**Tracked robot kit for school rental sets**

**Who needs it, and why**
- A firm rents class sets to schools for a few weeks at a time. Pupils from 8 years build a small tracked robot with a gripper, program it and take it apart again.
- Each kit is built about 30 times a year, by many hands, and has to come back complete and working.

**What it does**
- Drives at 0.15 m/s or more and turns on the spot on classroom floors and printed mats.
- Follows a black line 20 mm wide, notices obstacles ahead and shows coloured light.
- Grips an object of 50 g, 20 to 50 mm wide, and lifts it at least 30 mm.
- Runs for 2 h on a charge at an average of 6 W.

**Limits**
- Built up, it fits a storage compartment of 300 × 200 × 200 mm.
- Mass: 1 kg at most.
- A child leans on top with 110 N, and nothing breaks.
- It charges overnight from the renter's trolleys: micro-USB, 5 V, 0.9 A. The same socket serves for programming, besides radio.
- Indoor use, dry, 10 to 35 °C.

**Building and repair**
- Pupils join the structure by hand, without tools.
- The battery can be reached only with a tool.
- The renter can swap any broken part with one screwdriver.
- Toy safety to EN 71-1 and EN 62115.

**Volume and cost**
- 5,000 kits a year.
- Factory cost aim: €90 a kit, without tooling.

**The maker**
- A mid-sized maker of toys and teaching aids. It has its own assembly hall, print room, woodwork and laser cutting. Suppliers do moulding, turning, stamping, sheet metal, die casting, rubber, circuit boards and small drives.

# The design

## What the brief asks in newtons

- **Leaning child.** 110 N lands midway between the shell's four supports, 27.5 N on each. With the driven wheels 40 mm behind that point and the idlers 60 mm ahead, each driven wheel takes 110 × 0.6 / 2 = 33 N. With the whole 1 kg robot on that pair it is 38 N. An idler takes 27 N on the same reckoning.
- **Turning on the spot.** Weight rests under the wheels, 100 mm apart, on tracks 139 mm apart. At a friction of 0.4, each track pulls 0.4 × 9.8 × 50 / 139 = 1.4 N. On a pitch radius of 27.2 mm that is 0.038 N m, and about 0.007 more for bearings.
- **Energy.** 2 h at 6 W is 12 Wh.

## Choices that shape the kit

| Choice | Taken | Weighed against | Why that loses |
|---|---|---|---|
| Joint | keyed stud, quarter-turn nut | small screws and nuts | 67 joints, each needing tools and many turns |
| Track | chain of snap-on links | rubber belt | at a friction of 0.9 a turn asks 0.086 N m, above the motor's rated 0.05 |
| Driven wheel | runs in a sleeve of the side plate | wheel carried by the motor shaft | 38 N × 22.5 mm on a 3 mm shaft is 320 MPa, borne by a plastic gearbox |
| Plates | moulded | laser-cut sheet | no sleeve or bosses, and 75,000 flat plates a year to cut one by one |
| Drive | plain plastic gearmotor | metal gearmotor with encoder | spends the cost aim on accuracy nobody asked for |
| Battery | two 18650 cells, 16.3 Wh | four 2 Ah AA cells | 9.6 Wh, short of 12 |

## One grid, one joint

The structure sits on a 20 mm hole grid in 3 mm plates. A hole is 10.2 mm round laid over an 8.4 mm square, and studs are 0.3 smaller; only the lift's stud has a closer square, since it bears the servo's torque. The square stops a part from turning, so one joint fixes an angle. Nuts are 15 mm across, which leaves 5 mm between neighbours.

A nut passes two lugs and wedges under them on 8° ramps. Their slope of 0.14 is below the friction of plastic on plastic, so they hold. The shank ends 0.5 mm inside the last plate, so the nut clamps plates and not the stud. Two small ribs drop in behind the lugs as a detent.

The deck has 5 × 5 holes. Angle connectors hang the side plates below it and carry the nose and shell supports. If the shell gives its supports no tie, 27.5 N acts 36 mm outside the last side connector. On the 24.5 × 3 mm left between holes in half the deck that is 27 MPa, which ABS carries with a yield of about 40. A hand 35 mm nearer one end makes it 44, so the shell's tie must be shown to take the rest, or the deck needs ribs.

## A track without a tensioner

The axles stand on the grid, so slack must come from the chain. Two 17-tooth wheels 100 mm apart need 2 × 100 + 17 × 10 = 370 mm. Each hook has a 4.2 mm eye over a 4 mm barrel, so a taut link measures 10.1 mm, and 37 links give 373.7 mm. The 3.7 mm of slack lets the last hook go on.

The throat is 3.6 mm, a catch of 0.2 a side. Stall pull is 0.18 / 0.0272 = 6.6 N. The teeth thin from 4 to 2 mm and lead a drifting link back.

The sprocket's journal runs in a sleeve that ends 0.3 mm from the track's middle. The motor shaft bends only until the journal has used up its 0.15 mm of play, and is there for the torque: 0.05 N m rated against 0.045 needed. At that torque it turns 350°/s, and 170 mm a turn gives 0.165 m/s. The idler's axle is clamped to the side plate; at its cored stud inside the plate 27 N × 16 mm / 29 mm³ is 15 MPa. A six-hole strip ties the outer ends of both axles.

## Gripping and lifting 50 g

The whole gripper housing tips about an axis 34 mm above the floor. A micro servo inside it holds on to a stud keyed in the left cheek, so no linkage is needed. At 55° an object 50 mm ahead of the axis rises 45 mm. At the tips 0.49 N × 75 mm is 0.037 N m. The gripper's own 55 g, taken 20 mm forward, adds 0.011. The servo is rated at 0.06.

A second servo drives one finger, and gear sectors at 22 mm centres turn the other. At the rated 0.1 N m each finger presses with 0.05 / 0.0458 = 1.1 N at mid-blade. Holding 50 g at a friction of 0.3 needs 0.49 / 0.6 = 0.82 N. The controller stops closing at 0.4 A, so the servo never stalls on what it carries. Each finger ends in a peg with a rubber pad pressed over it, because the force is least at the tips.

## What each piece is made of

| Pieces | Material | Process |
|---|---|---|
| Deck, front wall, lap plate, cheeks, strips, stalks | ABS | injection moulding, plain two-plate moulds |
| Side plates | ABS | injection moulding; sleeve in one half, bosses in the other |
| Connectors, bolts, nuts, axles | ABS | injection moulding; studs parted along their axis |
| Sprockets, idlers, links | acetal | injection moulding; side cores form the hooks |
| Shell | ABS | injection moulding; a slide at each end |
| Tray, battery cover, motor covers | ABS | injection moulding |
| Lamp, pod and line sensor housings | ABS | injection moulding; snaps in place of screws |
| Lamp lenses | polycarbonate | injection moulding |
| Gripper housing, studs, fingers | ABS | injection moulding |
| Finger pads | silicone rubber | compression moulding |
| Boards | FR4 | etched, reflow soldered; sockets and leads soldered afterwards |

Acetal goes into the wheels and links, which rub all the time. ABS holds its size and takes knocks. With 370,000 links and 335,000 nuts a year, the €90 asks for moulding.

## Bought parts and leads

Bought are two gearmotors, two micro servos, two ultrasonic modules, two colour LEDs, the battery pack, plugs, sockets and 20 small screws. The drives, modules, plugs and screws are stock types. The line sensors' optical parts and the controller's own, radio and micro-USB socket among them, aren't in the model yet.

Leads from the nose pass over the front wall, those of the line sensors behind it, and all go through the shell's arch. Motor leads rise through the deck and the tray's floor, and slots in the motor covers grip them. Three-way sockets share one pin order, so a wrong plug does no harm. The battery plug fits nothing else.

## Building and repair

The factory closes the lamps, sensors, motors and gripper. It also builds the base: it bolts side plates, lap plate and tray to the deck, draws the motor leads through, screws in battery, cover and controller, and plugs in pack and motors. The pupil then:

1. fits the wheels, closes the chains and adds the outer strips;
2. adds the nose with its gripper, lamps and pods;
3. plugs in the leads from the nose;
4. bolts on the shell.

The base is the factory's work because fitting the pack would hand children a loose lithium-ion pack and a screwdriver that can pierce it. Tray bolts and motor leads lie under the pack or its cover, so they go in before both.

For service, the shell comes off with four nuts. A side plate comes off the deck with three more, and its motor then with two screws; between the two sides there is no room for a screwdriver.

## Check against the brief

- **Size:** met, about 260 × 181 × 175 mm with jaws and lift at their longest, in 300 × 200 × 200.
- **Mass:** estimated at 750 g; to be weighed.
- **Speed:** met at rated torque, 0.165 m/s against 0.15.
- **Turning on the spot:** met by calculation at 1 kg; friction on mats to be tested.
- **50 g grip:** met by calculation at mid-blade, 1.1 N against 0.82. At 61 mm from the pivots, where the pads begin, the bare blades give 0.05 / 0.061 = 0.82 N against 0.82. That leaves no reserve on an assumed friction; if tests show less than 0.3, the pads must reach further back. At the tips 0.05 / 0.071 = 0.70 N would hold only 43 g on bare ABS. The rubber pads there need a friction of 0.49 / (2 × 0.70) = 0.35, and clean rubber gives 0.5 or more. Whether they stay on in pupils' hands is to be tested.
- **Object width, 20 to 50 mm:** met, the gap at mid-blade runs from 12.5 to 70 mm.
- **Lift:** met, 45 mm at the object's middle and 25 × 0.819 + 34 × 0.426 = 35 mm at the rear edge of one 50 mm deep. That edge sets the 55°, as 45° would lift it by only 28 mm. The servo leads don't tighten: the slot in the hood's roof ends 13 mm nearer to the shell's arch than it starts.
- **Line, obstacles:** to be tested. Three sensors stand 20 mm apart, 8 mm above the floor; two ultrasonic pods look ahead.
- **Coloured light:** met, each lamp's board carries one colour LED, for which it has 5 V, 60 mA and a data line.
- **Running time:** met with a new pack. 16.3 Wh less 15% in the converter gives 2.3 h. Below 87% of its capacity a pack falls short of 2 h and must be swapped.
- **Charging:** met by calculation, 2.2 Ah at 0.55 A is 4 h, plus some time near full, where the 4.5 W from USB and the final taper lower the current.
- **Programming:** planned by radio and the same micro-USB socket; both have still to be placed on the board and tried.
- **110 N:** axles and sleeves (38 N × 15 mm / 260 mm³ is 2 MPa) hold by calculation, the deck only for a push midway; the shell, bolts, strips, connectors, nuts, side plates and wheels are to be tested. The lamps stand 15 mm above the shell and ahead of the idlers, so a hand on them tips the robot onto its nose. What lamps, stalks and gripper then bear has to be worked out.
- **Hand assembly:** no joint of the structure needs a tool. To be tested are the shell's two front nuts, which leave fingers only 7.6 mm to the nuts on the front wall, and wear over 30 builds a year. If fingers don't fit, the front wall must stand further forward.
- **Battery behind a tool:** met, under two sets of four screws, which the factory drives in before pupils get the kit.
- **One screwdriver:** met, as motors and the lamp and line sensor boards come as spares with their leads soldered on, and servos and battery packs with their plugs fitted.
- **EN 71-1, EN 62115, 10 to 35 °C:** to be tested.
- **Fall from a table:** to be tested, as no figure here covers it. Pupils work at tables, so the built robot must be dropped from that height; if the pack is dented or comes loose, tray and cover must be made stronger.
- **€90:** not costed. Plain gearmotors, stock modules and moulded fasteners serve it.

Trade-offs I accept:
- Chain pull opens the hooks' shallow catch a little; a deeper one would strain the jaw more. Whether the chain stays closed at stall, new and worn, is still open; if not, the hooks need jaws that are wider along the barrel, which stiffens them without more strain.
- Without a tensioner, pitch matters. The first 37 links, pulled lightly, must measure 372 to 375.5 mm.
- Without encoders the robot won't hold an exact straight line.
- Tracks and bearings are unsealed.

Release waits for the drop from a table and for every other test, sum and cost left open above.

design.py (build123d, millimetres) builds the pieces and their assembly, and ends with product, the parts list, where each made piece names the folder of its shop programs. Its other words: bodies: what moves as one, the first standing still; joins: how the copies of a body hold; joints: a tree, each at 0 in the pose drawn; loops: pins that close a linkage; couples: gears, screws, belts and cables; rolls: how it runs on the floor; cables: drawn only; order: each copy with the way it comes from, and how far; show: about six seconds of the product at work; along: threaded on before the wire is fixed; limp: a chain's hinge; yearly: how many are made in a year; spec: the ratings, loads, sizes and flows of such a product; drives: what moves each axis; tools: tool points with their payload. Part 1 of 3:

FILE: design.py
"""Tracked school robot kit: perforated plates, quarter-turn fasteners, two chain tracks and a lifting gripper."""

import math
from functools import cache

from build123d import *


# ---------------------------------------------------------------- construction system
PITCH = 20  # hole grid
PLATE = 3  # plate thickness
HOLE_D, HOLE_SQUARE = 10.2, 8.4  # a round hole laid over a square one
PLAY = 0.3  # between moulded pieces that slide or turn; it comes off the stud or shaft
STUD_D, STUD_SQUARE = HOLE_D - PLAY, HOLE_SQUARE - PLAY
NECK_D = 7  # under the lugs of a stud
NUT_D, NUT_H, NUT_LOBES = 15, 3.2, 8
LEDGE_H, LEDGE_ANGLE, GAP_ANGLE = 1.6, 45, 36  # height and angle of a nut's ledges; half angle of the gaps they pass through
LEDGE_FACE = 38  # way that a ledge's inner face looks; it lets a nut turn 41 degrees further than drawn
RAMP = 8  # of ledges and lugs: it locks itself, and takes up a stack 0.3 too thin or too thick
SHANK_SHORT = 0.5  # a shank ends so far inside its last plate, so that the nut bears on the plate alone
NUT_SPRING = 0.15  # a nut stands on two feet, and its ring bends so far, at about 20 N, before it lies flat
DETENT, DETENT_R = 0.2, 0.6  # two ribs in a nut ride so tight over the lugs, and drop in behind them
EDGE_R = 0.3  # on the rims of plates, nuts and bolt heads
CORE_W, CORE_WEB = 5, 2.4  # pockets that core out the shanks
LEAD_IN = 0.4
DRAFT = 0.6
SHUT_OFF = 3.5  # lean of the edges along which a mould's halves close on each other
REACH = 11.5  # from a connector's corner to its studs
LEG_L, LEG_T, CONNECTOR_W, GUSSET_T, GUSSET_L = 20, 4, 16, 3.6, 17
KNEE_RISE, KNEE_ANGLE = 9, 20  # of a lamp stalk
FLAT_HEAD = 1.4  # of the bolts that lie behind the cheeks
SCREW_D, PILOT_D, CLEAR_D, BOSS_D, PILOT_L = 2, 1.55, 2.3, 4.6, 7.5  # tapping screws

# ---------------------------------------------------------------- chassis
AXLE_Z = 31
IDLER_X, SPROCKET_X = -3 * PITCH, 2 * PITCH
DECK_Z = AXLE_Z + PITCH + REACH  # underside
DECK_TOP = DECK_Z + PLATE
EDGE = 2 * PITCH + REACH  # inner faces of side plates and shell supports
WALL_BACK = -3 * PITCH - REACH
WALL_FRONT = WALL_BACK - PLATE
WALL_ROWS = [DECK_Z + REACH + k * PITCH for k in (1, 0, -1, -2)]
CHEEK_Y = 2 * PITCH - REACH  # outer faces of cheeks and stalks
STALK_X = WALL_FRONT - REACH
SIDE_TOP_END, SIDE_LOW_END = 35, 60  # rear ends of a side plate's two rows

# ---------------------------------------------------------------- tracks
LINK_PITCH, LINK_COUNT, LINK_PHASE = 10, 37, 0.08
LINK_R, LINK_W, LINK_WALL, LINK_GAP = 3.8, 12.6, 1.7, 5
BARREL_D = 4
HOOK_PLAY, HOOK_THROAT, HOOK_MOUTH = 0.2, 3.6, 4.6  # two hooks snap over the barrel of the next link
TRACK_Y = 69.5
TEETH, TOOTH_T, TIP_R, GULLET_R = 17, 4, 28.3, 3.3
TIP_T, TAPER_R = 2, 25.3  # the teeth thin toward their tips, and lead a link that has drifted sideways back
PITCH_R = LINK_PITCH / 2 / math.sin(math.pi / TEETH)
DRUM_D, DRUM_W, DRUM_WALL, WEB_T = 43.6, 12, 1.8, 2.6
HUB_D, DIMPLES, DIMPLE_D, DIMPLE_R = 15, 7, 8, 14.4
KEEPER_Y = 77  # inner face of the nut or collar that keeps a wheel on
STRIP_Y = KEEPER_Y + NUT_H
STUB_D, STUB_L, SPROCKET_HUB_D = 6, 16, 11  # journal of the stub axle, and the hub round it
HUB_IN, HUB_OUT = TRACK_Y - EDGE - PLATE - NUT_H - PLAY, KEEPER_Y - TRACK_Y - PLAY  # ends of a hub, from the middle of the track
SLEEVE_END = TRACK_Y - PLAY - EDGE  # a side plate's sleeve carries the sprocket right under the track

# right-angle plastic gearmotor 180:1, with a 3 mm D shaft
MOTOR_W, MOTOR_T, MOTOR_CASE_L, MOTOR_L = 20, 13.5, 31.5, 44.5
MOTOR_FLANGE_W, MOTOR_CLIP_W, MOTOR_CLIP_T = 24, 22.5, 11.5
SHAFT_D, SHAFT_FLAT, SHAFT_L = 3, 2.5, 9.7
CRUSH, CRUSH_R, CRUSH_L = 0.1, 0.3, 3  # ribs in the sprocket's D bore: 0.2 tight across, pressed on with about 45 N
MOTOR_PAD, MOTOR_TILT, MOTOR_SCREWS, COVER_T = 4.5, 3, (15, -51.5), 2.2
WIRE_SLOT, WIRE_X, WIRE_Y = 1.1, -53, 5  # slots in the cover that grip the motor's 1.3 wires

# ---------------------------------------------------------------- shell and tray
SHELL_Z = DECK_TOP + REACH + PITCH  # its four bolts; the heights below are taken from them
SHELL_L, SHELL_WALL, SHELL_END_WALL = 57.5, 2.2, 2.9  # with its draft, an ear fills a bolt's grip as a plate does
SHELL_MIDDLE = [(0, 63.5), (50.5, 49.5), (66, 30)]  # y and z of ridge, shoulder and skirt
SHELL_END = [(0, 30.5), (33, 20), (53, 3.5)]
SKIRT_Z, SKIRT_R, SHELL_FOOT = 7.5, 3, -11
SHELL_EAR_Z = SHELL_END[2][1] - 0.5  # where the ears leave the skirts
ARCH_W, ARCH_Z, ARCH_SIDE_Z = 60, 25.5, 19
TRAY_L, TRAY_W, TRAY_H, TRAY_WALL, TRAY_DRAFT, TRAY_R = 99.6, 60, 49.5, 1.8, 1.8, 3.5
BATTERY = (68, 37, 19)  # two 18650 cells side by side
BATTERY_Z = 7  # above the tray's underside
BED_PITCH, BED_T, BED_R = 24, 1.2, 0.6  # ribs that cradle it, and the radius at their roots
LID_Z, LID_T, LID_SCREW_Y = BATTERY_Z + BATTERY[2] + PLAY, 2.5, 24
LID_SCREWS = [(x, y) for x in (-BED_PITCH, BED_PITCH) for y in (-LID_SCREW_Y, LID_SCREW_Y)]  # one near each post of the controller, against the pull on its plugs
BOARD_Z, BOARD_T = 37.5, 1.6
BOARD_X0, BOARD_X1, BOARD_W = -41, 48.5, 55
BOARD_HOLES = [(x, y) for x in (-37, 43.5) for y in (-23, 23)]
PORT_W, PORT_Z = 38, BOARD_Z - 2.5  # notch in the tray's rear wall for switch, charge lamp and a micro-USB plug of 10.6 x 8.5
FRONT_NOTCH_W = 50  # in its front wall, behind the shell's arch
# JST XH sockets, pitch 2.5: reference, ways and place on the board
XH_PITCH, XH_D, XH_H, SOCKET_Y = 2.5, 5.75, 7, 22.5
SOCKETS = {
    "left sonar": ("J1", 4, -26.5, -1), "left lamp": ("J2", 3, -14, -1), "lift servo": ("J3", 3, -2.5, -1),
    "left line": ("J4", 3, 9, -1), "left motor": ("J5", 2, 19.5, -1),
    "right sonar": ("J7", 4, -26.5, 1), "right lamp": ("J8", 3, -14, 1), "jaw servo": ("J9", 3, -2.5, 1),
    "right line": ("J10", 3, 9, 1), "middle line": ("J11", 3, 20.5, 1), "right motor": ("J12", 2, 32, 1),
}
PLUG_WAY = (10.6, 6.4)  # a window that passes a three-way XH plug of 9.8 x 5.7
# The battery has a JST VH socket, whose plug fits no other: ways, pitch, length, height when mated, and place
VH_WAYS, VH_PITCH, VH_L, VH_H, BATTERY_SOCKET = 4, 3.96, 15.8, 16.5, (32.1, -21.5)

# ---------------------------------------------------------------- lamps, pods, line sensors
BARB, BARB_L = 0.5, 2.2  # of the snap hooks
LATCH_PLAY = 0.3  # behind a barb, so that it latches at any moulded size
LACE_D = 2.4  # a lead passes its board and is folded back to the pads, which relieves them
LAMP_D, LAMP_REAR_D, LAMP_L, LAMP_BORE = 36, 32.2, 38.5, 28.6
LAMP_CROWN = 0.4  # of the barrel's back, for draft
LAMP_RISE, LAMP_AHEAD = 26, 29  # from the lamp's bolt to its axis and to its mouth
BEZEL_D, BEZEL_T, BEZEL_OPENING, BEZEL_SEAT, BEZEL_TUBE = 32, 2, 22.6, 24.2, 25
WINDOW_D, WINDOW_SILL, LENS_Z, LENS_L, KEY_W = 19.4, 4.5, -2.5, 7.5, 7.5
LENS_T, LENS_WALL = 1.5, 1.3  # of the window and its skirt
LAMP_BOARD_D, LAMP_BOARD_FLAT, LAMP_LEAD = 23.8, 21.6, (-7, -5.5)
POD_W, POD_H, POD_L, POD_WALL, POD_LUG = 60.5, 34, 16.5, 2.4, 28  # POD_LUG: from the rim to the lug's hole
POD_FACE_PROUD, COLLAR_D, COLLAR_H = 1.5, 19.5, 2
SONAR_BOARD, CAN_D, CAN_H, CAN_PITCH, CAN_PROUD = (45, 20, 1.6), 16, 12, 26, 5.7  # the common 40 kHz ranging module
SONAR_Z, SONAR_SOCKET_Y = CAN_PROUD - CAN_H, 7
LINE_L, LINE_W, LINE_SPLIT_Z, LINE_TOP_H, LINE_LOW_H = 30, 19.6, 16, 10, 8
LINE_X = WALL_BACK + PLATE + LINE_L / 2
LINE_TAB_X, LINE_TAB_W, LINE_TAB_H = -6, 6.5, 3.5
LINE_BOARD, LINE_EYE_X, LINE_LEAD_X = (25.2, 14.8), -5, 6.2

# ---------------------------------------------------------------- gripper, measured from the lift axis
LIFT_X, LIFT_Z, LIFT_RANGE = STALK_X - PITCH, WALL_ROWS[3], 55
HOOD_FRONT, HOOD_BACK, HOOD_W, HOOD_TOP, HOOD_RIM, HOOD_WALL, HOOD_R = -17.5, 24, 43.6, 26, -6.2, 1.8, 4
HOOD_SWEEP = 27.8  # the rear is rounded about the lift axis
BASE_Z, BASE_T, SLOT_END, FLOOR_T = -17, 1.5, -1.2, 2
SEAM_X, SEAM_W, BASE_BEVEL = 4, 0.5, 0.9  # behind the seam the base curves up, with a bevel on each side
GRIPPER_SCREWS = [(19.5, -2), (19.8, 15)]  # their bosses stand clear of the side walls and the servos
JAW_X, JAW_Y, JAW_Z, JAW_SHUT, JAW_OPEN = -4, 11, -11, 25, 15
JAW_TEETH, JAW_MODULE, JAW_HUB_R, ARM_H, BLADE_H, POST_D = 22, 1, 9, 9, 20, 5
BLADE_OUTER = [(-19.5, 4.5), (-39.5, 17.2), (-61.5, 22)]  # from a finger's pivot, y outward
BLADE_INNER = [(-61.5, 17.6), (-40.8, 13.8), (-21.8, 1.4)]
FINGER_TIP = [(-61.6, 22), (-71.4, 20.2), (-71, 15.8), (-61.6, 17.6)]  # outline of the rubber pad
TIP_PEG = [(-60.7, 21.2), (-69.7, 19.3), (-69.3, 17.3), (-60.3, 18.8)]  # inside the pad; it narrows, so that the pad slides on
PAD_T = 1  # above and below the peg
TIP_EDGE_R, BLADE_EDGE_R = 1, 0.7  # of the pad, and of the blade's end, where the peg leaves between the rounded edges
TIP_GAP = 1.4  # between the tips, more than the free finger droops in its play
ARM_OUTER = [(-2.5, 8.5), (-23, 16), (-45, 18.8)]
ARM_POCKET = [(-5.4, 7.7), (-16, 12.3), (-26, 15.2), (-37, 17.1), (-37, 16.1), (-32, 13.6), (-27, 10.5), (-19, 4.8), (-18.4, 3.2), (-8.8, -2.1), (-8.6, 3)]
JOURNAL_D = 6  # of the pivot stud
# 13 g micro servo with a 21-tooth spline of 4.8; that of the jaws is the stronger 14 g size, with a deeper case
SERVO_L, SERVO_W, SERVO_EARS, SERVO_EAR_T, SERVO_UP, SERVO_DOWN = 22.8, 12.2, 32.3, 2.5, 6.8, 15.9
JAW_SERVO_DOWN = 17.2
SERVO_AXIS, SERVO_HOLES, SERVO_COLLAR_D, SERVO_COLLAR_H = 6.1, (8.6, -19.2), 11.6, 4
SPLINE_D, SPLINE_ROOT, SPLINE_TEETH, SPLINE_H = 4.8, 4.3, 21, 3
SERVO_NOSE = SERVO_UP + SERVO_COLLAR_H
LIFT_SERVO_Y = SERVO_NOSE - HOOD_W / 2 - PLAY  # seats of the servos' ears
JAW_SERVO_Z = HOOD_RIM + SERVO_NOSE
HORN_SEAT = 2.3  # from the lift stud's shoulder to the head of its screw

UP = (Align.CENTER, Align.CENTER, Align.MIN)
DOWN = (Align.CENTER, Align.CENTER, Align.MAX)
SIDES = (-1, 1)  # left, right


# ================================================================ shared outlines and features
def polar(radius, angle):
    return radius * math.cos(math.radians(angle)), radius * math.sin(math.radians(angle))


def lean(height, angle=DRAFT):
    return height * math.tan(math.radians(angle))


def frame(origin, x_dir, z_dir):
    return Location(Plane(origin, x_dir=x_dir, z_dir=z_dir))


@cache
def keyed_outline(diameter=HOLE_D, square=HOLE_SQUARE):
    with BuildSketch() as outline:
        Circle(diameter / 2)
        Rectangle(square, square)
    return outline.sketch


@cache
def lobed_outline():
    with BuildSketch() as outline:
        Circle(NUT_D / 2)
        with PolarLocations(NUT_D / 2 + 0.3, NUT_LOBES):
            Circle(1.6, mode=Mode.SUBTRACT)
    return outline.sketch


@cache
def fan_outline(half_angle, turn):
    """Two opposite sectors."""
    with BuildSketch() as outline:
        for angle in (turn, turn + 180):
            Polygon((0, 0), polar(NUT_D, angle - half_angle), polar(NUT_D, angle + half_angle), align=None)
        Circle(NECK_D / 2, mode=Mode.SUBTRACT)
    return outline.sketch


@cache
def neck_outline():
    """The neck of a stud, with a stop wall under one side of each lug."""
    neck = NECK_D / 2
    with BuildSketch() as outline:
        with PolarLocations(0, 2):
            Polygon((0, 0), (-neck, lean(neck, 90 - GAP_ANGLE)), (-neck, 0), align=None)
        Circle(STUD_D / 2, mode=Mode.INTERSECT)
        Circle(neck)
    return outline.sketch


@cache
def spline_outline(extra=0):
    corners = [polar((SPLINE_ROOT if k % 2 else SPLINE_D) / 2 + extra, k * 180 / SPLINE_TEETH) for k in range(2 * SPLINE_TEETH)]
    with BuildSketch() as outline:
        Polygon(*corners, align=None)
    return outline.sketch


def split_slab(low, high, width=PITCH):
    """What lies between two heights, drafted to both sides of the parting face y = 0."""
    with BuildPart() as slab:
        with BuildSketch(Plane.XZ):
            with Locations((0, (low + high) / 2)):
                Rectangle(width, high - low)
        extrude(amount=PITCH / 2, both=True, taper=DRAFT)
    return slab.part


def stud_end(start, length=NUT_H):
    """Neck and two lugs: a nut passes the gaps between the lugs, and wedges under them in about a quarter turn to the right.

    Turned to the left, it stops at the walls with its ledges in the gaps.
    """
    with BuildPart() as end:
        with Locations((0, 0, start + LEDGE_H)):
            Cylinder(STUD_D / 2, length - LEDGE_H, align=UP)
        chamfer(end.edges().sort_by(Axis.Z)[-1], LEAD_IN)
        with BuildSketch(Plane.XY.offset(start)):
            add(fan_outline(GAP_ANGLE, 90))
        extrude(amount=length, mode=Mode.SUBTRACT)
        add(split_slab(start + LEDGE_H, start + length - 0.02), mode=Mode.INTERSECT)
        with BuildSketch(Plane.YZ):  # ramps, which meet in a crest on the parting face
            crest, rise = start + LEDGE_H, lean(STUD_D, RAMP)
            Polygon((0, crest), (-STUD_D, crest + rise), (-STUD_D, start), (STUD_D, start), (STUD_D, crest + rise), align=None)
        extrude(amount=STUD_D, both=True, mode=Mode.SUBTRACT)
        with BuildSketch(Plane.XY.offset(start - 2 * SHANK_SHORT)):
            add(neck_outline())
        extrude(amount=2 * SHANK_SHORT + LEDGE_H + 0.7)
    return end.part


def shank_cores(start, end, width=CORE_W):
    """Pairs of pockets along a shank, with a web between them and ribs across."""
    count = math.ceil((end - start) / 7)
    step = (end - start + 1.4) / count
    with BuildPart() as cores:
        for side in SIDES:
            with BuildSketch(Plane.XZ.offset(side * CORE_WEB / 2)):
                with Locations(*[(0, start + (step - 1.4) / 2 + k * step) for k in range(count)]):
                    Rectangle(width, step - 1.4)
            extrude(amount=side * STUD_D / 2, taper=-1)
    return cores.part


@cache
def stud(grip, cored=True, square=STUD_SQUARE):
    """A keyed stud for plates of that thickness in all; it stands on z = 0."""
    with BuildPart() as part:
        with BuildSketch(Plane.XY.offset(-0.3)):
            add(keyed_outline(STUD_D, square))
        extrude(amount=grip + 0.3)
        add(split_slab(-1, grip - SHANK_SHORT), mode=Mode.INTERSECT)
        add(stud_end(grip))
        if cored:
            add(shank_cores(0.2, grip - SHANK_SHORT - 1.2), mode=Mode.SUBTRACT)
    return part.part


def collar(thickness):
    """The shoulder under a stud."""
    with BuildPart() as part:
        Cylinder(NUT_D / 2, 3 * thickness)
        add(split_slab(-thickness, 0), mode=Mode.INTERSECT)
    return part.part


def rim(part, end):
    """The outer edges of a part's lowest (0) or highest (-1) face."""
    return part.faces().filter_by(Plane.XY).sort_by(Axis.Z)[end].outer_wire().edges()


def screw_boss(height, depth, diameter=BOSS_D):
    """A boss on z = 0 with the pilot hole of a tapping screw in its top."""
    with BuildPart() as boss:
        Cone(diameter / 2 + lean(height), diameter / 2, height, align=UP)
        with Locations((0, 0, height)):
            Cone(PILOT_D / 2 - lean(depth) / 2, PILOT_D / 2 + lean(depth) / 2, depth, align=DOWN, mode=Mode.SUBTRACT)
            Cone(PILOT_D / 2 - 0.1, PILOT_D / 2 + 0.3, 0.4, align=DOWN, mode=Mode.SUBTRACT)
    return boss.part


def rib(length, thickness, height):
    """A drafted rib on z = 0; length and thickness are those of its top."""
    with BuildPart() as part:
        with BuildSketch():
            Rectangle(length + 2 * lean(height), thickness + 2 * lean(height))
        extrude(amount=height, taper=DRAFT)
    return part.part


def snap_hook(inner, outer, root, catch, width=6):
    """An arm along -z between y = inner and outer; its barb points outward and bears at z = catch."""
    with BuildPart() as hook:
        with BuildSketch(Plane.YZ):
            Polygon((inner - lean(root - catch), root), (inner, catch), (inner, catch - BARB_L), (outer - 0.3, catch - BARB_L),
                    (outer + BARB + 0.15, catch - 0.4), (outer + BARB + 0.15, catch), (outer, catch), (outer, root), align=None)
        extrude(amount=width / 2, both=True)
    return hook.part


# ================================================================ plates and fasteners
@cache
def make_plate(columns, rows):
    with BuildPart() as plate:
        with BuildSketch():
            if rows == 1:
                SlotOverall(columns * PITCH, PITCH)
            else:
                RectangleRounded(columns * PITCH, rows * PITCH, PITCH / 2)
            with GridLocations(PITCH, PITCH, columns, rows):
                add(keyed_outline(), mode=Mode.SUBTRACT)
        extrude(amount=PLATE)
        fillet(rim(plate, 0) + rim(plate, -1), EDGE_R)
    return plate.part


def make_deck():
    return make_plate(5, 5)


def make_front_wall():
    return make_plate(5, 4)


def make_lap_plate():
    return make_plate(2, 3)


def make_cheek():
    return make_plate(2, 2)


def make_short_strip():
    return make_plate(2, 1)


def make_long_strip():
    return make_plate(6, 1)


def stalk_point(along):
    """A point on the stalk's upper arm, measured from the knee."""
    x, y = polar(along, 90 + KNEE_ANGLE)
    return x, y + KNEE_RISE


def make_stalk():
    knee = lean(PITCH / 2, KNEE_ANGLE / 2)
    top = Vector(stalk_point(1.5 * PITCH))
    across = Vector(polar(PITCH / 2, KNEE_ANGLE))
    with BuildPart() as stalk:
        with BuildSketch():
            with BuildLine():
                Polyline((PITCH / 2, 0), (PITCH / 2, KNEE_RISE + knee), top + across)
                ThreePointArc(top + across, stalk_point(2 * PITCH - 1), top - across)
                Polyline(top - across, (-PITCH / 2, KNEE_RISE - knee), (-PITCH / 2, 0))
                ThreePointArc((-PITCH / 2, 0), (0, -PITCH / 2), (PITCH / 2, 0))
            make_face()
            add(keyed_outline(), mode=Mode.SUBTRACT)
            with Locations(stalk_point(PITCH / 2), stalk_point(1.5 * PITCH)):
                add(keyed_outline(), rotation=KNEE_ANGLE, mode=Mode.SUBTRACT)
        extrude(amount=PLATE)
        fillet(rim(stalk, 0) + rim(stalk, -1), EDGE_R)
    return stalk.part


def nut_ledge():
    """A wedge inside the nut; its thin end, on y = 0, leads as the nut is tightened."""
    bore = HOLE_D / 2
    with BuildPart() as ledge:
        with BuildSketch(Plane.YZ):
            Polygon((0, NUT_SPRING), (bore, NUT_SPRING), (bore, LEDGE_H + lean(bore, RAMP)), (0, LEDGE_H), align=None)
        extrude(amount=NUT_D / 2)
        with BuildSketch():
            Circle(bore + 0.5)
            add(fan_outline(LEDGE_ANGLE / 2, LEDGE_ANGLE / 2), mode=Mode.INTERSECT)
            with Locations(polar((NECK_D + PLAY) / 2, LEDGE_FACE)):
                Rectangle(NUT_D, NUT_D, rotation=LEDGE_FACE, align=(Align.MAX, Align.CENTER), mode=Mode.SUBTRACT)
        extrude(amount=NUT_H, mode=Mode.INTERSECT)
    return ledge.part


def make_nut():
    """Drawn with its ledges just touching the lugs; some 15 degrees more draw its ring down as a spring."""
    across = 90 + LEDGE_ANGLE / 2  # feet and detents lie midway between the ledges
    with BuildPart() as nut:
        with BuildSketch():
            add(lobed_outline())
            Circle(HOLE_D / 2, mode=Mode.SUBTRACT)
        extrude(amount=NUT_H)
        fillet(rim(nut, -1), EDGE_R)
        chamfer(nut.faces().sort_by(Axis.Z)[-1].inner_wires()[0].edges(), EDGE_R)
        with BuildSketch():
            Circle(NUT_D)
            add(fan_outline(180 / NUT_LOBES, across), mode=Mode.SUBTRACT)
        extrude(amount=NUT_SPRING, mode=Mode.SUBTRACT)
        with PolarLocations(0, 2):
            add(nut_ledge())
        with Locations((0, 0, LEDGE_H / 2)), PolarLocations(STUD_D / 2 - DETENT + DETENT_R, 2, across):
            Cylinder(DETENT_R, NUT_H - LEDGE_H / 2 - EDGE_R - 0.1, align=UP)
            Cone(0.2, DETENT_R, 0.5, align=DOWN)
    return nut.part


def bolt_head(height):
    with BuildPart() as head:
        with BuildSketch(Plane.XY.offset(-height)):
            add(lobed_outline())
        extrude(amount=height + 1)
        fillet(rim(head, 0), EDGE_R)
        add(split_slab(-PITCH, 0), mode=Mode.INTERSECT)
    return head.part


def make_bolt(plates=2, head=NUT_H):
    with BuildPart() as bolt:
        add(bolt_head(head))
        add(stud(plates * PLATE))
    return bolt.part


def make_long_bolt():
    return make_bolt(3)


def make_flat_bolt():
    return make_bolt(head=FLAT_HEAD)


STUD_A = frame((REACH, 0, 0), (1, 0, 0), (0, 0, -1))
STUD_B = frame((0, 0, REACH), (0, 0, 1), (-1, 0, 0))


def make_angle_connector():
    with BuildPart() as connector:
        with BuildSketch(Plane.XZ) as angle:
            Polygon((0, 0), (LEG_L + 1, 0), (LEG_L + 1, LEG_T), (LEG_T, LEG_T), (LEG_T, LEG_L + 1), (0, LEG_L + 1), align=None)
            fillet([v for v in angle.vertices() if v.X + v.Y < 0.1], 3)
            fillet([v for v in angle.vertices() if abs(v.X - LEG_T) + abs(v.Y - LEG_T) < 0.1], 1)
        extrude(amount=CONNECTOR_W / 2, both=True, taper=DRAFT)
        for plane in (Plane.XY, Plane((0, 0, 0), x_dir=(0, 0, 1), z_dir=(1, 0, 0))):  # round ends
            with BuildSketch(plane):
                with Locations((LEG_L, 0)):
                    Rectangle(LEG_L, PITCH)
                with Locations((LEG_L - PITCH / 2, 0)):
                    Circle(PITCH / 2, mode=Mode.SUBTRACT)
            extrude(amount=LEG_T + 1, mode=Mode.SUBTRACT)
        slope = GUSSET_L + LEG_T
        with BuildSketch(Plane.XZ):
            Polygon((2, 2), (slope - 1.8, 2), (2, slope - 1.8), align=None)
        extrude(amount=GUSSET_T / 2, both=True)
        with Locations(frame((slope / 2, 0, slope / 2), (1, 0, -1), (1, 0, 1))):  # the gusset's slope runs on over the ends of both legs
            add(split_slab(-PITCH, 0, 2 * PITCH), mode=Mode.INTERSECT)
        with Locations(STUD_A, STUD_B):
            add(stud(PLATE))
    return connector.part


# ================================================================ running gear
def hook_outline():
    """Eye and throat of a link's hook. The eye is centred on the pitch: its play is the chain's slack, since the axles are fixed.

    The chain's pull, 7 N at stall, runs across the throat; some 20 N of a hand along the throat unhook it, at 55 MPa in the jaws.
    """
    eye = (BARREL_D + HOOK_PLAY) / 2
    throat = -math.sqrt(eye ** 2 - (HOOK_THROAT / 2) ** 2)
    with BuildSketch() as outline:
        with Locations((LINK_PITCH, 0)):
            Circle(eye)
            Polygon((-HOOK_THROAT / 2, throat), (-HOOK_MOUTH / 2, -LINK_R - 0.2), (HOOK_MOUTH / 2, -LINK_R - 0.2), (HOOK_THROAT / 2, throat), align=None)
    return outline.sketch


def make_track_link():
    """Round outer cheeks with the barrel at x = 0; inner cheeks with their hooks one pitch further on; +z is the tread."""
    outer, inner = LINK_W / 2 - LINK_WALL, LINK_GAP / 2 + LINK_WALL + 0.1
    heel, web = LINK_PITCH - LINK_R - 0.2, LINK_R + 0.5
    with BuildPart() as link:
        for side in SIDES:
            with BuildSketch():
                Polygon(*[(x, side * y) for x, y in ((-LINK_R - 1, outer), (web, outer), (web, LINK_GAP / 2), (LINK_PITCH + LINK_R + 1, LINK_GAP / 2),
                                                     (LINK_PITCH + LINK_R + 1, inner), (heel, inner), (heel, LINK_W / 2), (-LINK_R - 1, LINK_W / 2))][::side], align=None)
            extrude(amount=LINK_R + 0.5, both=True, taper=DRAFT)
        with BuildSketch(Plane.XZ):
            with Locations((LINK_PITCH / 2, 0)):
                SlotCenterToCenter(LINK_PITCH, 2 * LINK_R)
            add(hook_outline(), mode=Mode.SUBTRACT)
        extrude(amount=LINK_W, both=True, mode=Mode.INTERSECT)
        with Locations(((web + heel) / 2 + 0.05, 0, LINK_R)):  # cross web
            Box(heel - web - 0.3, LINK_GAP + 1, 1.7, align=DOWN)
        Cylinder(BARREL_D / 2, LINK_W - LINK_WALL, rotation=(90, 0, 0))
    return link.part


def wheel_blank(hub_d):
    """Toothed ring, drum, web and outer hub; z = 0 is the middle of the track and +z points outward."""
    drum, half, hub = DRUM_D / 2, DRUM_W / 2, hub_d / 2
    with BuildPart() as wheel:
        with BuildSketch() as ring:
            Circle(TIP_R)
            with PolarLocations(PITCH_R - BARREL_D / 2 - 0.1 + GULLET_R, TEETH):
                Circle(GULLET_R, mode=Mode.SUBTRACT)
            fillet(ring.vertices(), 1.1)
            Circle(drum - 1, mode=Mode.SUBTRACT)
        extrude(amount=TOOTH_T / 2, both=True)
        with BuildSketch(Plane.XZ):
            flank = Vector(TIP_R - TAPER_R, (TIP_T - TOOTH_T) / 2)
            start = Vector(TAPER_R, TOOTH_T / 2)
            Polygon(start - flank / 2, start + flank * 1.5, (TIP_R + 2, TOOTH_T), align=None)
            mirror(about=Plane.XZ)
        revolve(axis=Axis.Z, mode=Mode.SUBTRACT)
        with BuildSketch(Plane.XZ) as section:
            Polygon((0, 0), (drum - DRUM_WALL - 0.1, 0), (drum - DRUM_WALL, -half), (drum - 0.1, -half), (drum, 0), (drum - 0.1, half), (drum - DRUM_WALL, half),
                    (drum - DRUM_WALL - 0.1, WEB_T), (hub, WEB_T), (hub - 0.1, HUB_OUT), (0, HUB_OUT), align=None)
            fillet([v for v in section.vertices() if v.Y in (half, WEB_T)], 0.7)
        revolve(axis=Axis.Z)
        with Locations((0, 0, WEB_T)), PolarLocations(DIMPLE_R, DIMPLES):
            Hole(DIMPLE_D / 2, WEB_T / 2)
            Cone(DIMPLE_D / 2, DIMPLE_D / 2 + LEAD_IN, LEAD_IN, align=DOWN, mode=Mode.SUBTRACT)
    return wheel.part


def make_idler():
    bore = HOLE_D / 2
    with BuildPart() as idler:
        add(wheel_blank(HUB_D))
        Cone(HUB_D / 2 - lean(HUB_IN), HUB_D / 2, HUB_IN, align=DOWN)
        with BuildSketch(Plane.XZ):
            Polygon((0, -HUB_IN), (bore + lean(HUB_IN) + LEAD_IN, -HUB_IN), (bore + lean(HUB_IN), LEAD_IN - HUB_IN), (bore, 0),
                    (bore + lean(HUB_OUT), HUB_OUT - LEAD_IN), (bore + lean(HUB_OUT) + LEAD_IN, HUB_OUT), (0, HUB_OUT), align=None)
        revolve(axis=Axis.Z, mode=Mode.SUBTRACT)
    return idler.part


SPROCKET_FLOOR = EDGE - MOTOR_PAD + SHAFT_L + 1.5 - TRACK_Y  # where the outer bore meets the D bore


def make_sprocket():
    end, bore = EDGE - MOTOR_PAD + 0.8 - TRACK_Y, (STUB_D + PLAY) / 2
    with BuildPart() as sprocket:
        add(wheel_blank(SPROCKET_HUB_D))
        with BuildSketch(Plane.XZ):  # journal that runs in the side plate's sleeve
            Polygon((0, end), (STUD_D / 2 - lean(-end) - LEAD_IN, end), (STUD_D / 2 - lean(-end - LEAD_IN), end + LEAD_IN), (STUD_D / 2, 0), (0, 0), align=None)
        revolve(axis=Axis.Z)
        with BuildSketch(Plane.XZ):  # bore for the stub axle
            mouth = bore + lean(STUB_L)
            Polygon((0, SPROCKET_FLOOR), (mouth - lean(HUB_OUT - SPROCKET_FLOOR), SPROCKET_FLOOR), (mouth, HUB_OUT - LEAD_IN),
                    (mouth + LEAD_IN, HUB_OUT), (0, HUB_OUT), align=None)
        revolve(axis=Axis.Z, mode=Mode.SUBTRACT)
        with BuildSketch(Plane.XY.offset(end)):  # 3 mm D shaft of the gearmotor
            Circle(SHAFT_D / 2 + 0.05)
            with Locations((0, SHAFT_FLAT)):
                Rectangle(SHAFT_D, SHAFT_D, mode=Mode.SUBTRACT)
        extrude(amount=SPROCKET_FLOOR - end, mode=Mode.SUBTRACT)
        with Locations((0, 0, SPROCKET_FLOOR - 1.5 - CRUSH_L)), PolarLocations(SHAFT_D / 2 - CRUSH + CRUSH_R, 4, 180, 240):  # grip the shaft, and hold it on its flat
            Cylinder(CRUSH_R, CRUSH_L + 1.5, align=UP)
            Cone(0.1, CRUSH_R, 1.5, align=DOWN)
        with Locations((0, 0, end)):
            Cone(SHAFT_D / 2 + LEAD_IN, SHAFT_FLAT - SHAFT_D / 2 - 0.1, 1, align=UP, mode=Mode.SUBTRACT)
    return sprocket.part


AXLE_ROOT = Pos(0, 0, PLATE) * Rot(180, 0, 0)  # its stud, which points inward


def make_axle():
    """Three nuts sit on it: one clamps the side plate to its collar, one keeps the idler on, one holds the outer strip."""
    keeper, journal = KEEPER_Y - EDGE, PLATE + NUT_H
    with BuildPart() as axle:
        with Locations((0, 0, PLATE + 1)):
            Cylinder(STUD_D / 2, keeper, align=UP)
        add(split_slab(0, keeper + NUT_SPRING), mode=Mode.INTERSECT)
        with Locations(AXLE_ROOT):
            add(collar(NUT_H))
            add(stud(PLATE))
        add(stud_end(keeper, NUT_H + PLATE - SHANK_SHORT))
        add(stud_end(keeper + NUT_H + PLATE))
        for start, end in ((journal + 2, keeper), (keeper + LEDGE_H + 1.2, keeper + NUT_H + PLATE - SHANK_SHORT)):
            add(shank_cores(start, end - 1.2), mode=Mode.SUBTRACT)
    return axle.part


def make_stub_axle():
    """Carries the rear end of the outer strip."""
    with BuildPart() as stub:
        with Locations((0, 0, -1)):
            Cylinder(STUB_D / 2, NUT_H + STUB_L - 1, align=DOWN)
        chamfer(stub.edges().sort_by(Axis.Z)[0], 0.8)
        add(split_slab(0.02 - NUT_H - STUB_L, 0), mode=Mode.INTERSECT)
        add(collar(NUT_H))
        add(stud(PLATE))
        add(shank_cores(1.6 - NUT_H - STUB_L, -NUT_H - 3, STUB_D / 2), mode=Mode.SUBTRACT)
    return stub.part


MOTOR_ON_PLATE = Pos(SPROCKET_X, 0, 0) * Rot(0, 0, -MOTOR_TILT)


def make_left_side_plate():
    """y = 0 runs through the axles; the motor lies against the face z = 0."""
    half = PITCH / 2
    with BuildPart() as plate:
        with BuildSketch() as outline:
            Polygon((IDLER_X - half, -half), (SIDE_LOW_END, -half), (SIDE_LOW_END, half), (SIDE_TOP_END, half),
                    (SIDE_TOP_END, 3 * half), (IDLER_X - half, 3 * half), align=None)
            fillet([v for v in outline.vertices() if v.X < 0], half)
            fillet([v for v in outline.vertices() if v.X > 0], 5)
            with Locations((IDLER_X, 0), (-PITCH, PITCH), (0, PITCH), (PITCH, PITCH)):
                add(keyed_outline(), mode=Mode.SUBTRACT)
        extrude(amount=PLATE)
        fillet(rim(plate, 0) + rim(plate, -1), EDGE_R)
        with Locations((SPROCKET_X, 0, PLATE)):  # sleeve
            Cone(HUB_D / 2, HUB_D / 2 - lean(SLEEVE_END - PLATE), SLEEVE_END - PLATE, align=UP)
        with Locations(MOTOR_ON_PLATE * Rot(180, 0, 0)):  # motor seat
            Cone(HUB_D / 2, HUB_D / 2 - 0.1, MOTOR_PAD, align=UP)
            with Locations((-24, 0), (-14, 0)):
                add(rib(1.6, MOTOR_W - 5, MOTOR_PAD))
            with Locations(*[(x, 0) for x in MOTOR_SCREWS]):
                add(screw_boss(MOTOR_PAD + MOTOR_T, PILOT_L, 5))
        with BuildSketch(Plane.XZ):  # bearing of the sprocket
            Polygon(*[(SPROCKET_X + r, z) for r, z in ((0, -MOTOR_PAD), (HOLE_D / 2 - lean(SLEEVE_END + MOTOR_PAD), -MOTOR_PAD),
                                                       (HOLE_D / 2, SLEEVE_END - LEAD_IN), (HOLE_D / 2 + LEAD_IN, SLEEVE_END), (0, SLEEVE_END))], align=None)
        revolve(axis=Axis((SPROCKET_X, 0, 0), (0, 0, 1)), mode=Mode.SUBTRACT)
    return plate.part


def make_right_side_plate():
    with BuildPart() as plate:
        add(make_left_side_plate())
        mirror(about=Plane.XY, mode=Mode.REPLACE)
    return plate.part


def make_motor_cover():
    """Lies behind the gearmotor and cradles its nose and its can."""
    lip, fork = 1.5, MOTOR_CLIP_W / 2 + 0.15
    with BuildPart() as cover:
        with BuildSketch():
            with Locations((sum(MOTOR_SCREWS) / 2, 0)):
                RectangleRounded(MOTOR_SCREWS[0] - MOTOR_SCREWS[1] + 8, MOTOR_W, 6)
            with Locations((-(MOTOR_CASE_L + MOTOR_L) / 2, 0)):
                RectangleRounded(MOTOR_L - MOTOR_CASE_L, 2 * (fork + lip + 0.3), 1.2)
            with Locations(*[(x, 0) for x in MOTOR_SCREWS]):
                Circle(CLEAR_D / 2, mode=Mode.SUBTRACT)
            with Locations(*[(WIRE_X - 2, side * WIRE_Y) for side in SIDES]):
                SlotCenterToCenter(4.4, WIRE_SLOT, mode=Mode.SUBTRACT)
        extrude(amount=-COVER_T)
        with Locations(*[(-MOTOR_CASE_L - 5.3, side * (fork + lip / 2 + 0.07)) for side in SIDES]):  # bears the torque, and on the flange
            add(rib(10, lip, 6.5))
        with BuildSketch():
            Circle(MOTOR_W / 2 + 0.15 + lip)
            Circle(MOTOR_W / 2 + 0.15, mode=Mode.SUBTRACT)
            with Locations((12, 0)):
                Rectangle(12, 17, mode=Mode.INTERSECT)
        extrude(amount=3)
    return cover.part


def make_gearmotor_case():
    with BuildPart() as case:
        Cylinder(MOTOR_W / 2, MOTOR_T, align=DOWN)
        with Locations((-MOTOR_CASE_L / 2, 0)):
            Box(MOTOR_CASE_L, MOTOR_W, MOTOR_T, align=DOWN)
        with Locations((1.5 - MOTOR_CASE_L, 0)):
            Box(3, MOTOR_FLANGE_W, MOTOR_T, align=DOWN)
        with Locations((-(MOTOR_CASE_L + MOTOR_L) / 2, 0, -MOTOR_T / 2)):  # motor in its clip
            Box(MOTOR_L - MOTOR_CASE_L, MOTOR_CLIP_W, MOTOR_CLIP_T)
        with Locations((-MOTOR_L, 0, -MOTOR_T / 2)):
            Cylinder(2.5, 2, rotation=(0, 90, 0))  # rear bearing
            with Locations((0, -7, 0), (0, 7, 0)):
                Box(5, 0.4, 2)  # solder tags
        with Locations((-17.5, -7.5), (-17.5, 7.5)):  # case screws
            Hole(1.8, 0.8)
        Cylinder(3, 0.4, align=UP)
        Cylinder(SHAFT_D / 2 + 0.05, 20, mode=Mode.SUBTRACT)
    return case.part


def make_gearmotor_shaft():
    with BuildPart() as shaft:
        with Locations((0, 0, SHAFT_L)):
            Cylinder(SHAFT_D / 2, SHAFT_L + 9.9, align=DOWN)
        chamfer(shaft.edges().sort_by(Axis.Z)[-1], 0.3)
        with Locations((0, SHAFT_FLAT, 0.6)):
            Box(SHAFT_D, SHAFT_D, SHAFT_L, align=UP, mode=Mode.SUBTRACT)
    return shaft.part


# ================================================================ shell, tray and controller
def shell_body(inside=False):
    """Loft through sections with a ridge, two shoulders and two skirts; inside gives the room under it."""
    length = SHELL_L - SHELL_END_WALL * inside
    middle = [(y - inside * dy * SHELL_WALL, z - inside * dz * SHELL_WALL) for (y, z), (dy, dz) in zip(SHELL_MIDDLE, ((0, 1.05), (0.6, 0.9), (1, 0.35)))]
    end = [(y - inside * dy, z - inside * dz) for (y, z), (dy, dz) in zip(SHELL_END, ((0, 0.3), (0.8, 0.2), (1.5, -0.6)))]
    foot = SHELL_FOOT - 2 * inside
    sections = []
    for k in range(-9, 10):
        t = math.sin(k * math.pi / 22) / math.sin(9 * math.pi / 22)
        fall = 0.15 * t ** 2 + 0.35 * t ** 4 + 0.5 * t ** 8
        shares = ((0, fall), (fall, fall), (0.55 * t ** 4 + 0.45 * t ** 6, 0.2 * t ** 2 + 0.8 * t ** 4))  # of the way inward and downward
        ridge, shoulder, skirt = (Vector(a[0] + (b[0] - a[0]) * inward, a[1] + (b[1] - a[1]) * down) for a, b, (inward, down) in zip(middle, end, shares))
        hem = Vector(skirt.X + lean(skirt.Y - foot, 1.5), foot)

        def place(p, side):
            return Vector(t * (length - lean(p.Y)), side * p.X, p.Y)

        def crown(a, b, rise):
            return (a + b) / 2 + Vector(a.Y - b.Y, b.X - a.X).normalized() * rise

        flank = Edge.make_three_point_arc(skirt, crown(shoulder, skirt, 0.2 + 0.9 * fall), shoulder)
        blend = 0 if inside else lean(SKIRT_R, (skirt - hem).get_angle(flank % 0) / 2)  # on either side of the skirt's crease
        below, above = skirt + (hem - skirt).normalized() * blend, flank @ (blend / flank.length)
        edges = [Edge.make_line(place(hem, -1), place(hem, 1))]
        for side in (1, -1):
            wall = Edge.make_line(place(hem, side), place(below, side))
            run = [wall, *([Edge.make_tangent_arc(wall @ 1, wall % 1, place(above, side))] if blend else []),
                   Edge.make_three_point_arc(*(place(p, side) for p in (above, flank @ 0.5, shoulder))),
                   Edge.make_three_point_arc(*(place(p, side) for p in (shoulder, crown(ridge, shoulder, 0.3 + 1.9 * fall), ridge)))]
            edges += run[::side]
        sections.append(Wire(edges))
    return Solid.make_loft(sections)


def shell_openings():
    """What is trimmed off below the skirts, beside the ears and in the two arches."""
    ear, span, corner = 2 * PITCH, SHELL_L - SHELL_END_WALL, SHELL_EAR_Z
    with BuildPart() as trim:
        with BuildSketch(Plane.XZ) as skirt:
            Polygon((-span + 0.3, -20), (span - 0.3, -20), (span - 0.3, corner), (span - 4.5, SKIRT_Z), (4.5 - span, SKIRT_Z), (-span + 0.3, corner), align=None)
            fillet([v for v in skirt.vertices() if v.Y > SKIRT_Z - 0.1], 6)
        extrude(amount=80, both=True)
        for end in SIDES:
            with BuildSketch(Plane.YZ.offset(end * (span - 4))) as ears:
                with Locations((0, -20)):
                    Rectangle(160, 20 + corner, align=(Align.CENTER, Align.MIN))
                with BuildLine():
                    side_y = ARCH_W / 2 - lean(ARCH_SIDE_Z, 1)
                    Polyline((-side_y, ARCH_SIDE_Z), (-ARCH_W / 2, 0), (ARCH_W / 2, 0), (side_y, ARCH_SIDE_Z))
                    ThreePointArc((side_y, ARCH_SIDE_Z), (0, ARCH_Z), (-side_y, ARCH_SIDE_Z))
                make_face()
                fillet([v for v in ears.vertices() if abs(v.Y - ARCH_SIDE_Z) < 0.1], 8)
                for side in SIDES:
                    with Locations((side * ear, 0)):
                        Circle(PITCH / 2, mode=Mode.SUBTRACT)
                    x, z = polar(PITCH / 2, -28)
                    Polygon(*[(side * a, b) for a, b in ((ARCH_W / 2, 0), (ear, 0), (ear + x, z), (SHELL_END[2][0] + 0.3, corner), (ARCH_W / 2, corner))][::side],
                            align=None, mode=Mode.SUBTRACT)
            extrude(amount=end * 12)
    return trim.part


def make_shell():
    with BuildPart() as shell:
        add(shell_body())
        add(shell_body(inside=True), mode=Mode.SUBTRACT)
        add(shell_openings(), mode=Mode.SUBTRACT)
        with BuildSketch(Plane.YZ):
            with Locations((-2 * PITCH, 0), (2 * PITCH, 0)):
                add(keyed_outline())
        extrude(amount=SHELL_L + 1, both=True, mode=Mode.SUBTRACT)
    return shell.part


def tray_body(inset=0):
    with BuildPart() as body:
        for z in (PLATE * bool(inset), TRAY_H):
            grow = lean(z, TRAY_DRAFT) - inset
            with BuildSketch(Plane.XY.offset(z)):
                RectangleRounded(TRAY_L + 2 * grow, TRAY_W + 2 * grow, TRAY_R + grow)
        loft(ruled=True)
        if inset:
            fillet(rim(body, 0), TRAY_WALL / 2)
    return body.part


def tray_notches():
    with BuildPart() as notches:
        for end, half, sill in ((1, PORT_W / 2, PORT_Z), (-1, FRONT_NOTCH_W / 2, BOARD_Z)):
            with BuildSketch(Plane.YZ.offset(end * (TRAY_L / 2 - 3))) as outline:
                Polygon((-half, sill), (half, sill), (half + 1, TRAY_H + 1), (-half - 1, TRAY_H + 1), align=None)
                fillet(outline.vertices().group_by(Axis.Y)[0], 1.5)
            extrude(amount=end * 8)
    return notches.part

def make_tray():
    with BuildPart() as tray:
        add(tray_body())
        with BuildPart(mode=Mode.SUBTRACT) as room:
            add(tray_body(TRAY_WALL))
            with BuildPart(mode=Mode.SUBTRACT):  # battery bed: cross ribs and the bosses of its cover
                with Locations((0, 0, PLATE)), GridLocations(BED_PITCH, 0, 3, 1):
                    add(rib(BED_T, TRAY_W, LID_Z - PLATE))
                with BuildSketch(Plane.YZ):
                    half, ease = BATTERY[1] / 2 + 0.2, lean(LID_Z - BATTERY_Z)
                    Polygon((-half, BATTERY_Z), (half, BATTERY_Z), (half + ease, LID_Z), (-half - ease, LID_Z), align=None)
                extrude(amount=TRAY_L / 2, both=True, mode=Mode.SUBTRACT)
                with Locations(*[(x, y, PLATE) for x, y in LID_SCREWS]):
                    Cylinder(PILOT_D, LID_Z, align=UP, mode=Mode.SUBTRACT)
                    add(screw_boss(LID_Z - PLATE, PILOT_L, 4.4))
            roots = [e for e in room.edges().group_by(Axis.Z)[0] if abs(e.center().X) < BED_PITCH + BOSS_D and e.bounding_box().size.X < BOSS_D]
            fillet(roots, BED_R)  # it runs on up the walls
        with BuildSketch():  # four bolts, and the way of the leads from below
            with GridLocations(4 * PITCH, 2 * PITCH, 2, 2):
                add(keyed_outline())
            with Locations((-2 * PITCH, 0)):
                add(keyed_outline())
        extrude(amount=PLATE, mode=Mode.SUBTRACT)
        add(tray_notches(), mode=Mode.SUBTRACT)
    return tray.part


def make_battery_cover():
    """Holds the battery down and carries the controller."""
    (x0, y0), (x1, y1) = BOARD_HOLES[0], BOARD_HOLES[-1]
    with BuildPart() as cover:
        with BuildSketch():
            with Locations(((x0 + x1) / 2, 0)):
                RectangleRounded(x1 - x0 + 8, y1 - y0 + 10, 4)
            with Locations(*LID_SCREWS):
                Circle(CLEAR_D / 2, mode=Mode.SUBTRACT)
            with GridLocations(12, 0, 5, 1):  # vents
                SlotOverall(24, 5, rotation=90, mode=Mode.SUBTRACT)
        extrude(amount=LID_T)
        with Locations(*[(x, y, LID_T) for x, y in BOARD_HOLES]):
            add(screw_boss(BOARD_Z - LID_Z - LID_T, PILOT_L + 1.5))
        with Locations(*[Pos(end * (BATTERY[0] / 2 + 1.1), y) * Rot(180, 0, 0) for end in SIDES for y in (-12, 12)]):
            add(rib(1.4, 8, 7))
    return cover.part


def make_battery():
    with BuildPart() as battery:
        with BuildSketch(Plane.YZ):
            with Locations((0, BATTERY[2] / 2)):
                RectangleRounded(BATTERY[1], BATTERY[2], 8.5)
        extrude(amount=BATTERY[0] / 2, both=True)
    return battery.part


def socket_place(name):
    _, _, x, side = SOCKETS[name]
    return x, side * SOCKET_Y


def make_controller_board():
    with BuildPart() as board:
        with BuildSketch():
            with Locations(((BOARD_X0 + BOARD_X1) / 2, 0)):
                RectangleRounded(BOARD_X1 - BOARD_X0, BOARD_W, 3)
            with Locations(*BOARD_HOLES):
                Circle(2.7 / 2, mode=Mode.SUBTRACT)
            for name, (_, ways, _, _) in SOCKETS.items():
                with Locations(socket_place(name)), GridLocations(XH_PITCH, 0, ways, 1):
                    Circle(0.5, mode=Mode.SUBTRACT)
            with Locations(BATTERY_SOCKET), GridLocations(VH_PITCH, 0, VH_WAYS, 1):
                Circle(1.7 / 2, mode=Mode.SUBTRACT)
        extrude(amount=BOARD_T)
    return board.part


def make_socket(ways, pins=True):
    """JST XH, top entry; the pins lie on y = 0."""
    span = (ways - 1) * XH_PITCH
    with BuildPart() as socket:
        with Locations((0, -0.5)):
            Box(span + 4.9, XH_D, XH_H, align=UP)
        with Locations((0, -0.5, 2)):
            Box(span + 3.3, XH_D - 1.6, XH_H, align=UP, mode=Mode.SUBTRACT)
        with Locations(*[(side * span / 2, 2, 3) for side in SIDES]):  # keyways
            Box(1.2, 2, XH_H, align=UP, mode=Mode.SUBTRACT)
        if pins:
            with GridLocations(XH_PITCH, 0, ways, 1):
                Box(0.64, 0.64, 3.4, align=DOWN)
    return socket.part


def make_plug(ways):
    span = (ways - 1) * XH_PITCH
    with BuildPart() as plug:
        with Locations((0, -0.5, 2)):
            Box(span + 3.3, XH_D - 1.6, XH_H + 0.8, align=UP)
        with Locations((0, -0.5, XH_H + 1.8)):  # grip
            Box(span + 4.8, XH_D - 1.6, 1, align=UP)
        with Locations(*[(side * span / 2, 1.8, 3.2) for side in SIDES]):  # keys
            Box(1, 0.8, 5, align=UP)
        with Locations((0, -0.5, XH_H + 2.8)), GridLocations(XH_PITCH, 0, ways, 1):
            Box(1.8, 2.4, 1, align=DOWN, mode=Mode.SUBTRACT)
    return plug.part


def make_battery_socket():
    """JST VH, top entry; the pins lie on y = 0."""
    with BuildPart() as socket:
        with Locations((0, -1.4)):
            Box(VH_L, 6.8, 3.2, align=UP)
        with Locations((0, 2.85)):  # wall with the catch for the plug's latch
            Box((VH_WAYS - 1) * VH_PITCH - 1.5, 1.7, 9.4, align=UP)
        with Locations((0, 0, -3.7)), GridLocations(VH_PITCH, 0, VH_WAYS, 1):
            Box(1.14, 1.14, 14.6, align=UP)
    return socket.part


def make_battery_plug():
    with BuildPart() as plug:
        with Locations((0, -1.4, 3.2)):
            Box(VH_L, 6.8, VH_H - 3.2, align=UP)
        with Locations((0, 2.85, 9.6)):  # latch
            Box(5, 1.7, 2, align=UP)
        with Locations((0, 4.3, 6)):
            Box(5, 1.2, VH_H - 7, align=UP)
        with GridLocations(VH_PITCH, 0, VH_WAYS, 1):
            Box(1.14, 1.14, 11.2, align=UP, mode=Mode.SUBTRACT)
            with Locations((0, -1.4, VH_H)):
                Box(3, 4.2, 1, align=DOWN, mode=Mode.SUBTRACT)
    return plug.part


def make_screw(diameter, length, head_d, head_h, tip):
    with BuildPart() as screw:
        with BuildSketch(Plane.XZ):
            Polygon((0, -length), (diameter / 2 - min(tip, 0.4 * diameter), -length), (diameter / 2, tip - length), (diameter / 2, 0), (head_d / 2, 0),
                    (head_d / 2, head_h / 2), (head_d / 3, head_h), (0, head_h), align=None)
        revolve(axis=Axis.Z)
        with Locations((0, 0, head_h)):  # cross recess
            Box(head_d / 2, 0.5, head_h / 2, align=DOWN, mode=Mode.SUBTRACT)
            Box(0.5, head_d / 2, head_h / 2, align=DOWN, mode=Mode.SUBTRACT)
    return screw.part


# ================================================================ lamps: z runs forward from the barrel's mouth, y points up
LAMP_FLOOR = 2.2 - LAMP_L
LAMP_HOOK = (LAMP_BOARD_FLAT / 2 + 0.6, LAMP_BOARD_FLAT / 2 + 2.1)  # inner and outer face of the bezel's hooks
LAMP_CATCH = LAMP_FLOOR + 0.6  # of the ledges for the hooks, whose barbs end level with the barrel's back


def barrel_windows():
    with BuildPart() as windows:
        with Locations((0, -LAMP_BORE / 2 - 3, 0)):  # notch for the bezel's key
            Box(KEY_W + PLAY, 8, 1.7, align=DOWN)
        with BuildSketch(Plane.XY.offset(LAMP_FLOOR)):  # for the lead and its plug
            RectangleRounded(*PLUG_WAY, 0.6)
        extrude(amount=-3)
    return windows.part


def barb_pockets(hook, catch, depth):
    """Where the barbs of two hooks lie, sunk in a housing's back."""
    inner, outer = hook[0] - BARB - 0.3, hook[1] + BARB + 0.4
    with BuildPart() as pockets:
        with BuildSketch(Plane.XY.offset(catch)):
            with GridLocations(0, inner + outer, 1, 2):
                Rectangle(6.6, outer - inner)
        extrude(amount=-depth, taper=-1)
    return pockets.part


def make_lamp_barrel():
    front, rear, bore = LAMP_D / 2, LAMP_REAR_D / 2, LAMP_BORE / 2
    floor, board = LAMP_FLOOR, LENS_Z - LENS_L - BOARD_T
    with BuildPart() as barrel:
        with BuildSketch(Plane.YZ) as section:
            Polygon((0, -LAMP_L - LAMP_CROWN), (rear, -LAMP_L + LAMP_CROWN), (front, -1.6), (BEZEL_D / 2 + 0.3, 0), (0, 0), align=None)
            fillet([v for v in section.vertices() if abs(v.X - rear) < 0.01], 1.5)
        revolve(axis=Axis.Z)
        with BuildSketch(Plane.ZY):  # lug
            with Locations(Pos(-LAMP_AHEAD, -LAMP_RISE) * Rot(0, 0, -KNEE_ANGLE)):
                Circle(PITCH / 2)
                Rectangle(PITCH, 14, align=(Align.CENTER, Align.MIN))
                add(keyed_outline(), mode=Mode.SUBTRACT)
        extrude(amount=PLATE / 2, both=True)
        with BuildSketch(Plane.YZ):
            Polygon((0, floor), (bore - lean(-floor), floor), (bore, -LEAD_IN), (bore + LEAD_IN, 0), (0, 0), align=None)
        revolve(axis=Axis.Z, mode=Mode.SUBTRACT)
        with Locations(*[(side * (bore - 2), 0, floor) for side in SIDES]):  # bear on the lamp board
            add(rib(4, 1.2, board - floor))
        with Locations(*[(0, side * (LAMP_HOOK[1] + 0.9), floor) for side in SIDES]):  # ledges for the hooks
            add(rib(8.6, 1.6, 2.4))
        add(barrel_windows(), mode=Mode.SUBTRACT)
        add(barb_pockets(LAMP_HOOK, LAMP_CATCH, 4), mode=Mode.SUBTRACT)
    return barrel.part


def make_lamp_bezel():
    tube, seat = LAMP_BORE / 2 - 0.1, BEZEL_SEAT / 2
    with BuildPart() as bezel:
        with BuildSketch(Plane.YZ):
            Polygon((0, LENS_Z), (seat, LENS_Z), (seat + lean(BEZEL_TUBE + LENS_Z), -BEZEL_TUBE), (tube - lean(BEZEL_TUBE) - LEAD_IN, -BEZEL_TUBE),
                    (tube - lean(BEZEL_TUBE), LEAD_IN - BEZEL_TUBE), (tube, 0), (BEZEL_D / 2, 0), (BEZEL_D / 2, BEZEL_T - 0.3), (BEZEL_D / 2 - 0.3, BEZEL_T),
                    (BEZEL_OPENING / 2, BEZEL_T), (BEZEL_OPENING / 2 - 0.1, LENS_Z + 1.4), (0, LENS_Z + 1.4), align=None)
        revolve(axis=Axis.Z)
        with BuildSketch():
            Circle(WINDOW_D / 2)
            with Locations((0, -WINDOW_SILL)):
                Rectangle(WINDOW_D, WINDOW_D, align=(Align.CENTER, Align.MAX), mode=Mode.SUBTRACT)
        extrude(amount=LENS_Z, mode=Mode.SUBTRACT)
        with Locations(*[(side * seat, 0, -BEZEL_TUBE) for side in SIDES]):  # slots for the barrel's ribs and the stub of the lens's gate
            add(rib(8, 4, BEZEL_TUBE + LENS_Z - LENS_L + 2), mode=Mode.SUBTRACT)
        with Locations((0, -tube - 1, 0)):  # key
            Box(KEY_W, 3.4, 1.5, align=DOWN)
        with PolarLocations(0, 2):
            add(snap_hook(*LAMP_HOOK, LENS_Z, LAMP_CATCH - LATCH_PLAY))
    return bezel.part


def lamp_outline(inset=0):
    with BuildSketch() as outline:
        Circle(LAMP_BOARD_D / 2 - inset)
        Rectangle(LAMP_BOARD_D, LAMP_BOARD_FLAT - 2 * inset, mode=Mode.INTERSECT)
    return outline.sketch


def make_lamp_lens():
    """A clear window, whose skirt spaces the lamp board."""
    with BuildPart() as lens:
        with BuildSketch():
            add(lamp_outline())
        extrude(amount=LENS_L, taper=DRAFT)
        with BuildPart(mode=Mode.SUBTRACT) as room:
            with BuildSketch():
                add(lamp_outline(LENS_WALL))
            extrude(amount=LENS_L - LENS_T, taper=DRAFT)
            fillet(rim(room, -1), LENS_WALL / 2)
    return lens.part


def make_lamp_led():
    with BuildPart() as led:
        Box(5, 5, 1.6, align=UP)
        with Locations((0, 0, 1.6)):
            Cylinder(2, 0.6, align=DOWN, mode=Mode.SUBTRACT)
    return led.part


def make_lamp_board():
    with BuildPart() as board:
        with BuildSketch():
            add(lamp_outline())
            with Locations(LAMP_LEAD):
                Circle(LACE_D / 2, mode=Mode.SUBTRACT)
        extrude(amount=BOARD_T)
    return board.part


# ================================================================ sonar pods: z runs forward from the cup's rim, y points up
POD_ROOM = (POD_W - 2 * POD_WALL, POD_H - 2 * POD_WALL)
POD_HOOK = (POD_ROOM[1] / 2 - 1.7, POD_ROOM[1] / 2 - 0.3)
POD_CATCH = BARB_L + LATCH_PLAY - POD_L  # the barbs end level with the cup's back
POD_FACE_T = 2.2
POD_GATE_X = (POD_ROOM[0] - PLAY) / 2 - 0.45  # a flat on the face's skirt keeps the stub of its gate off the cup
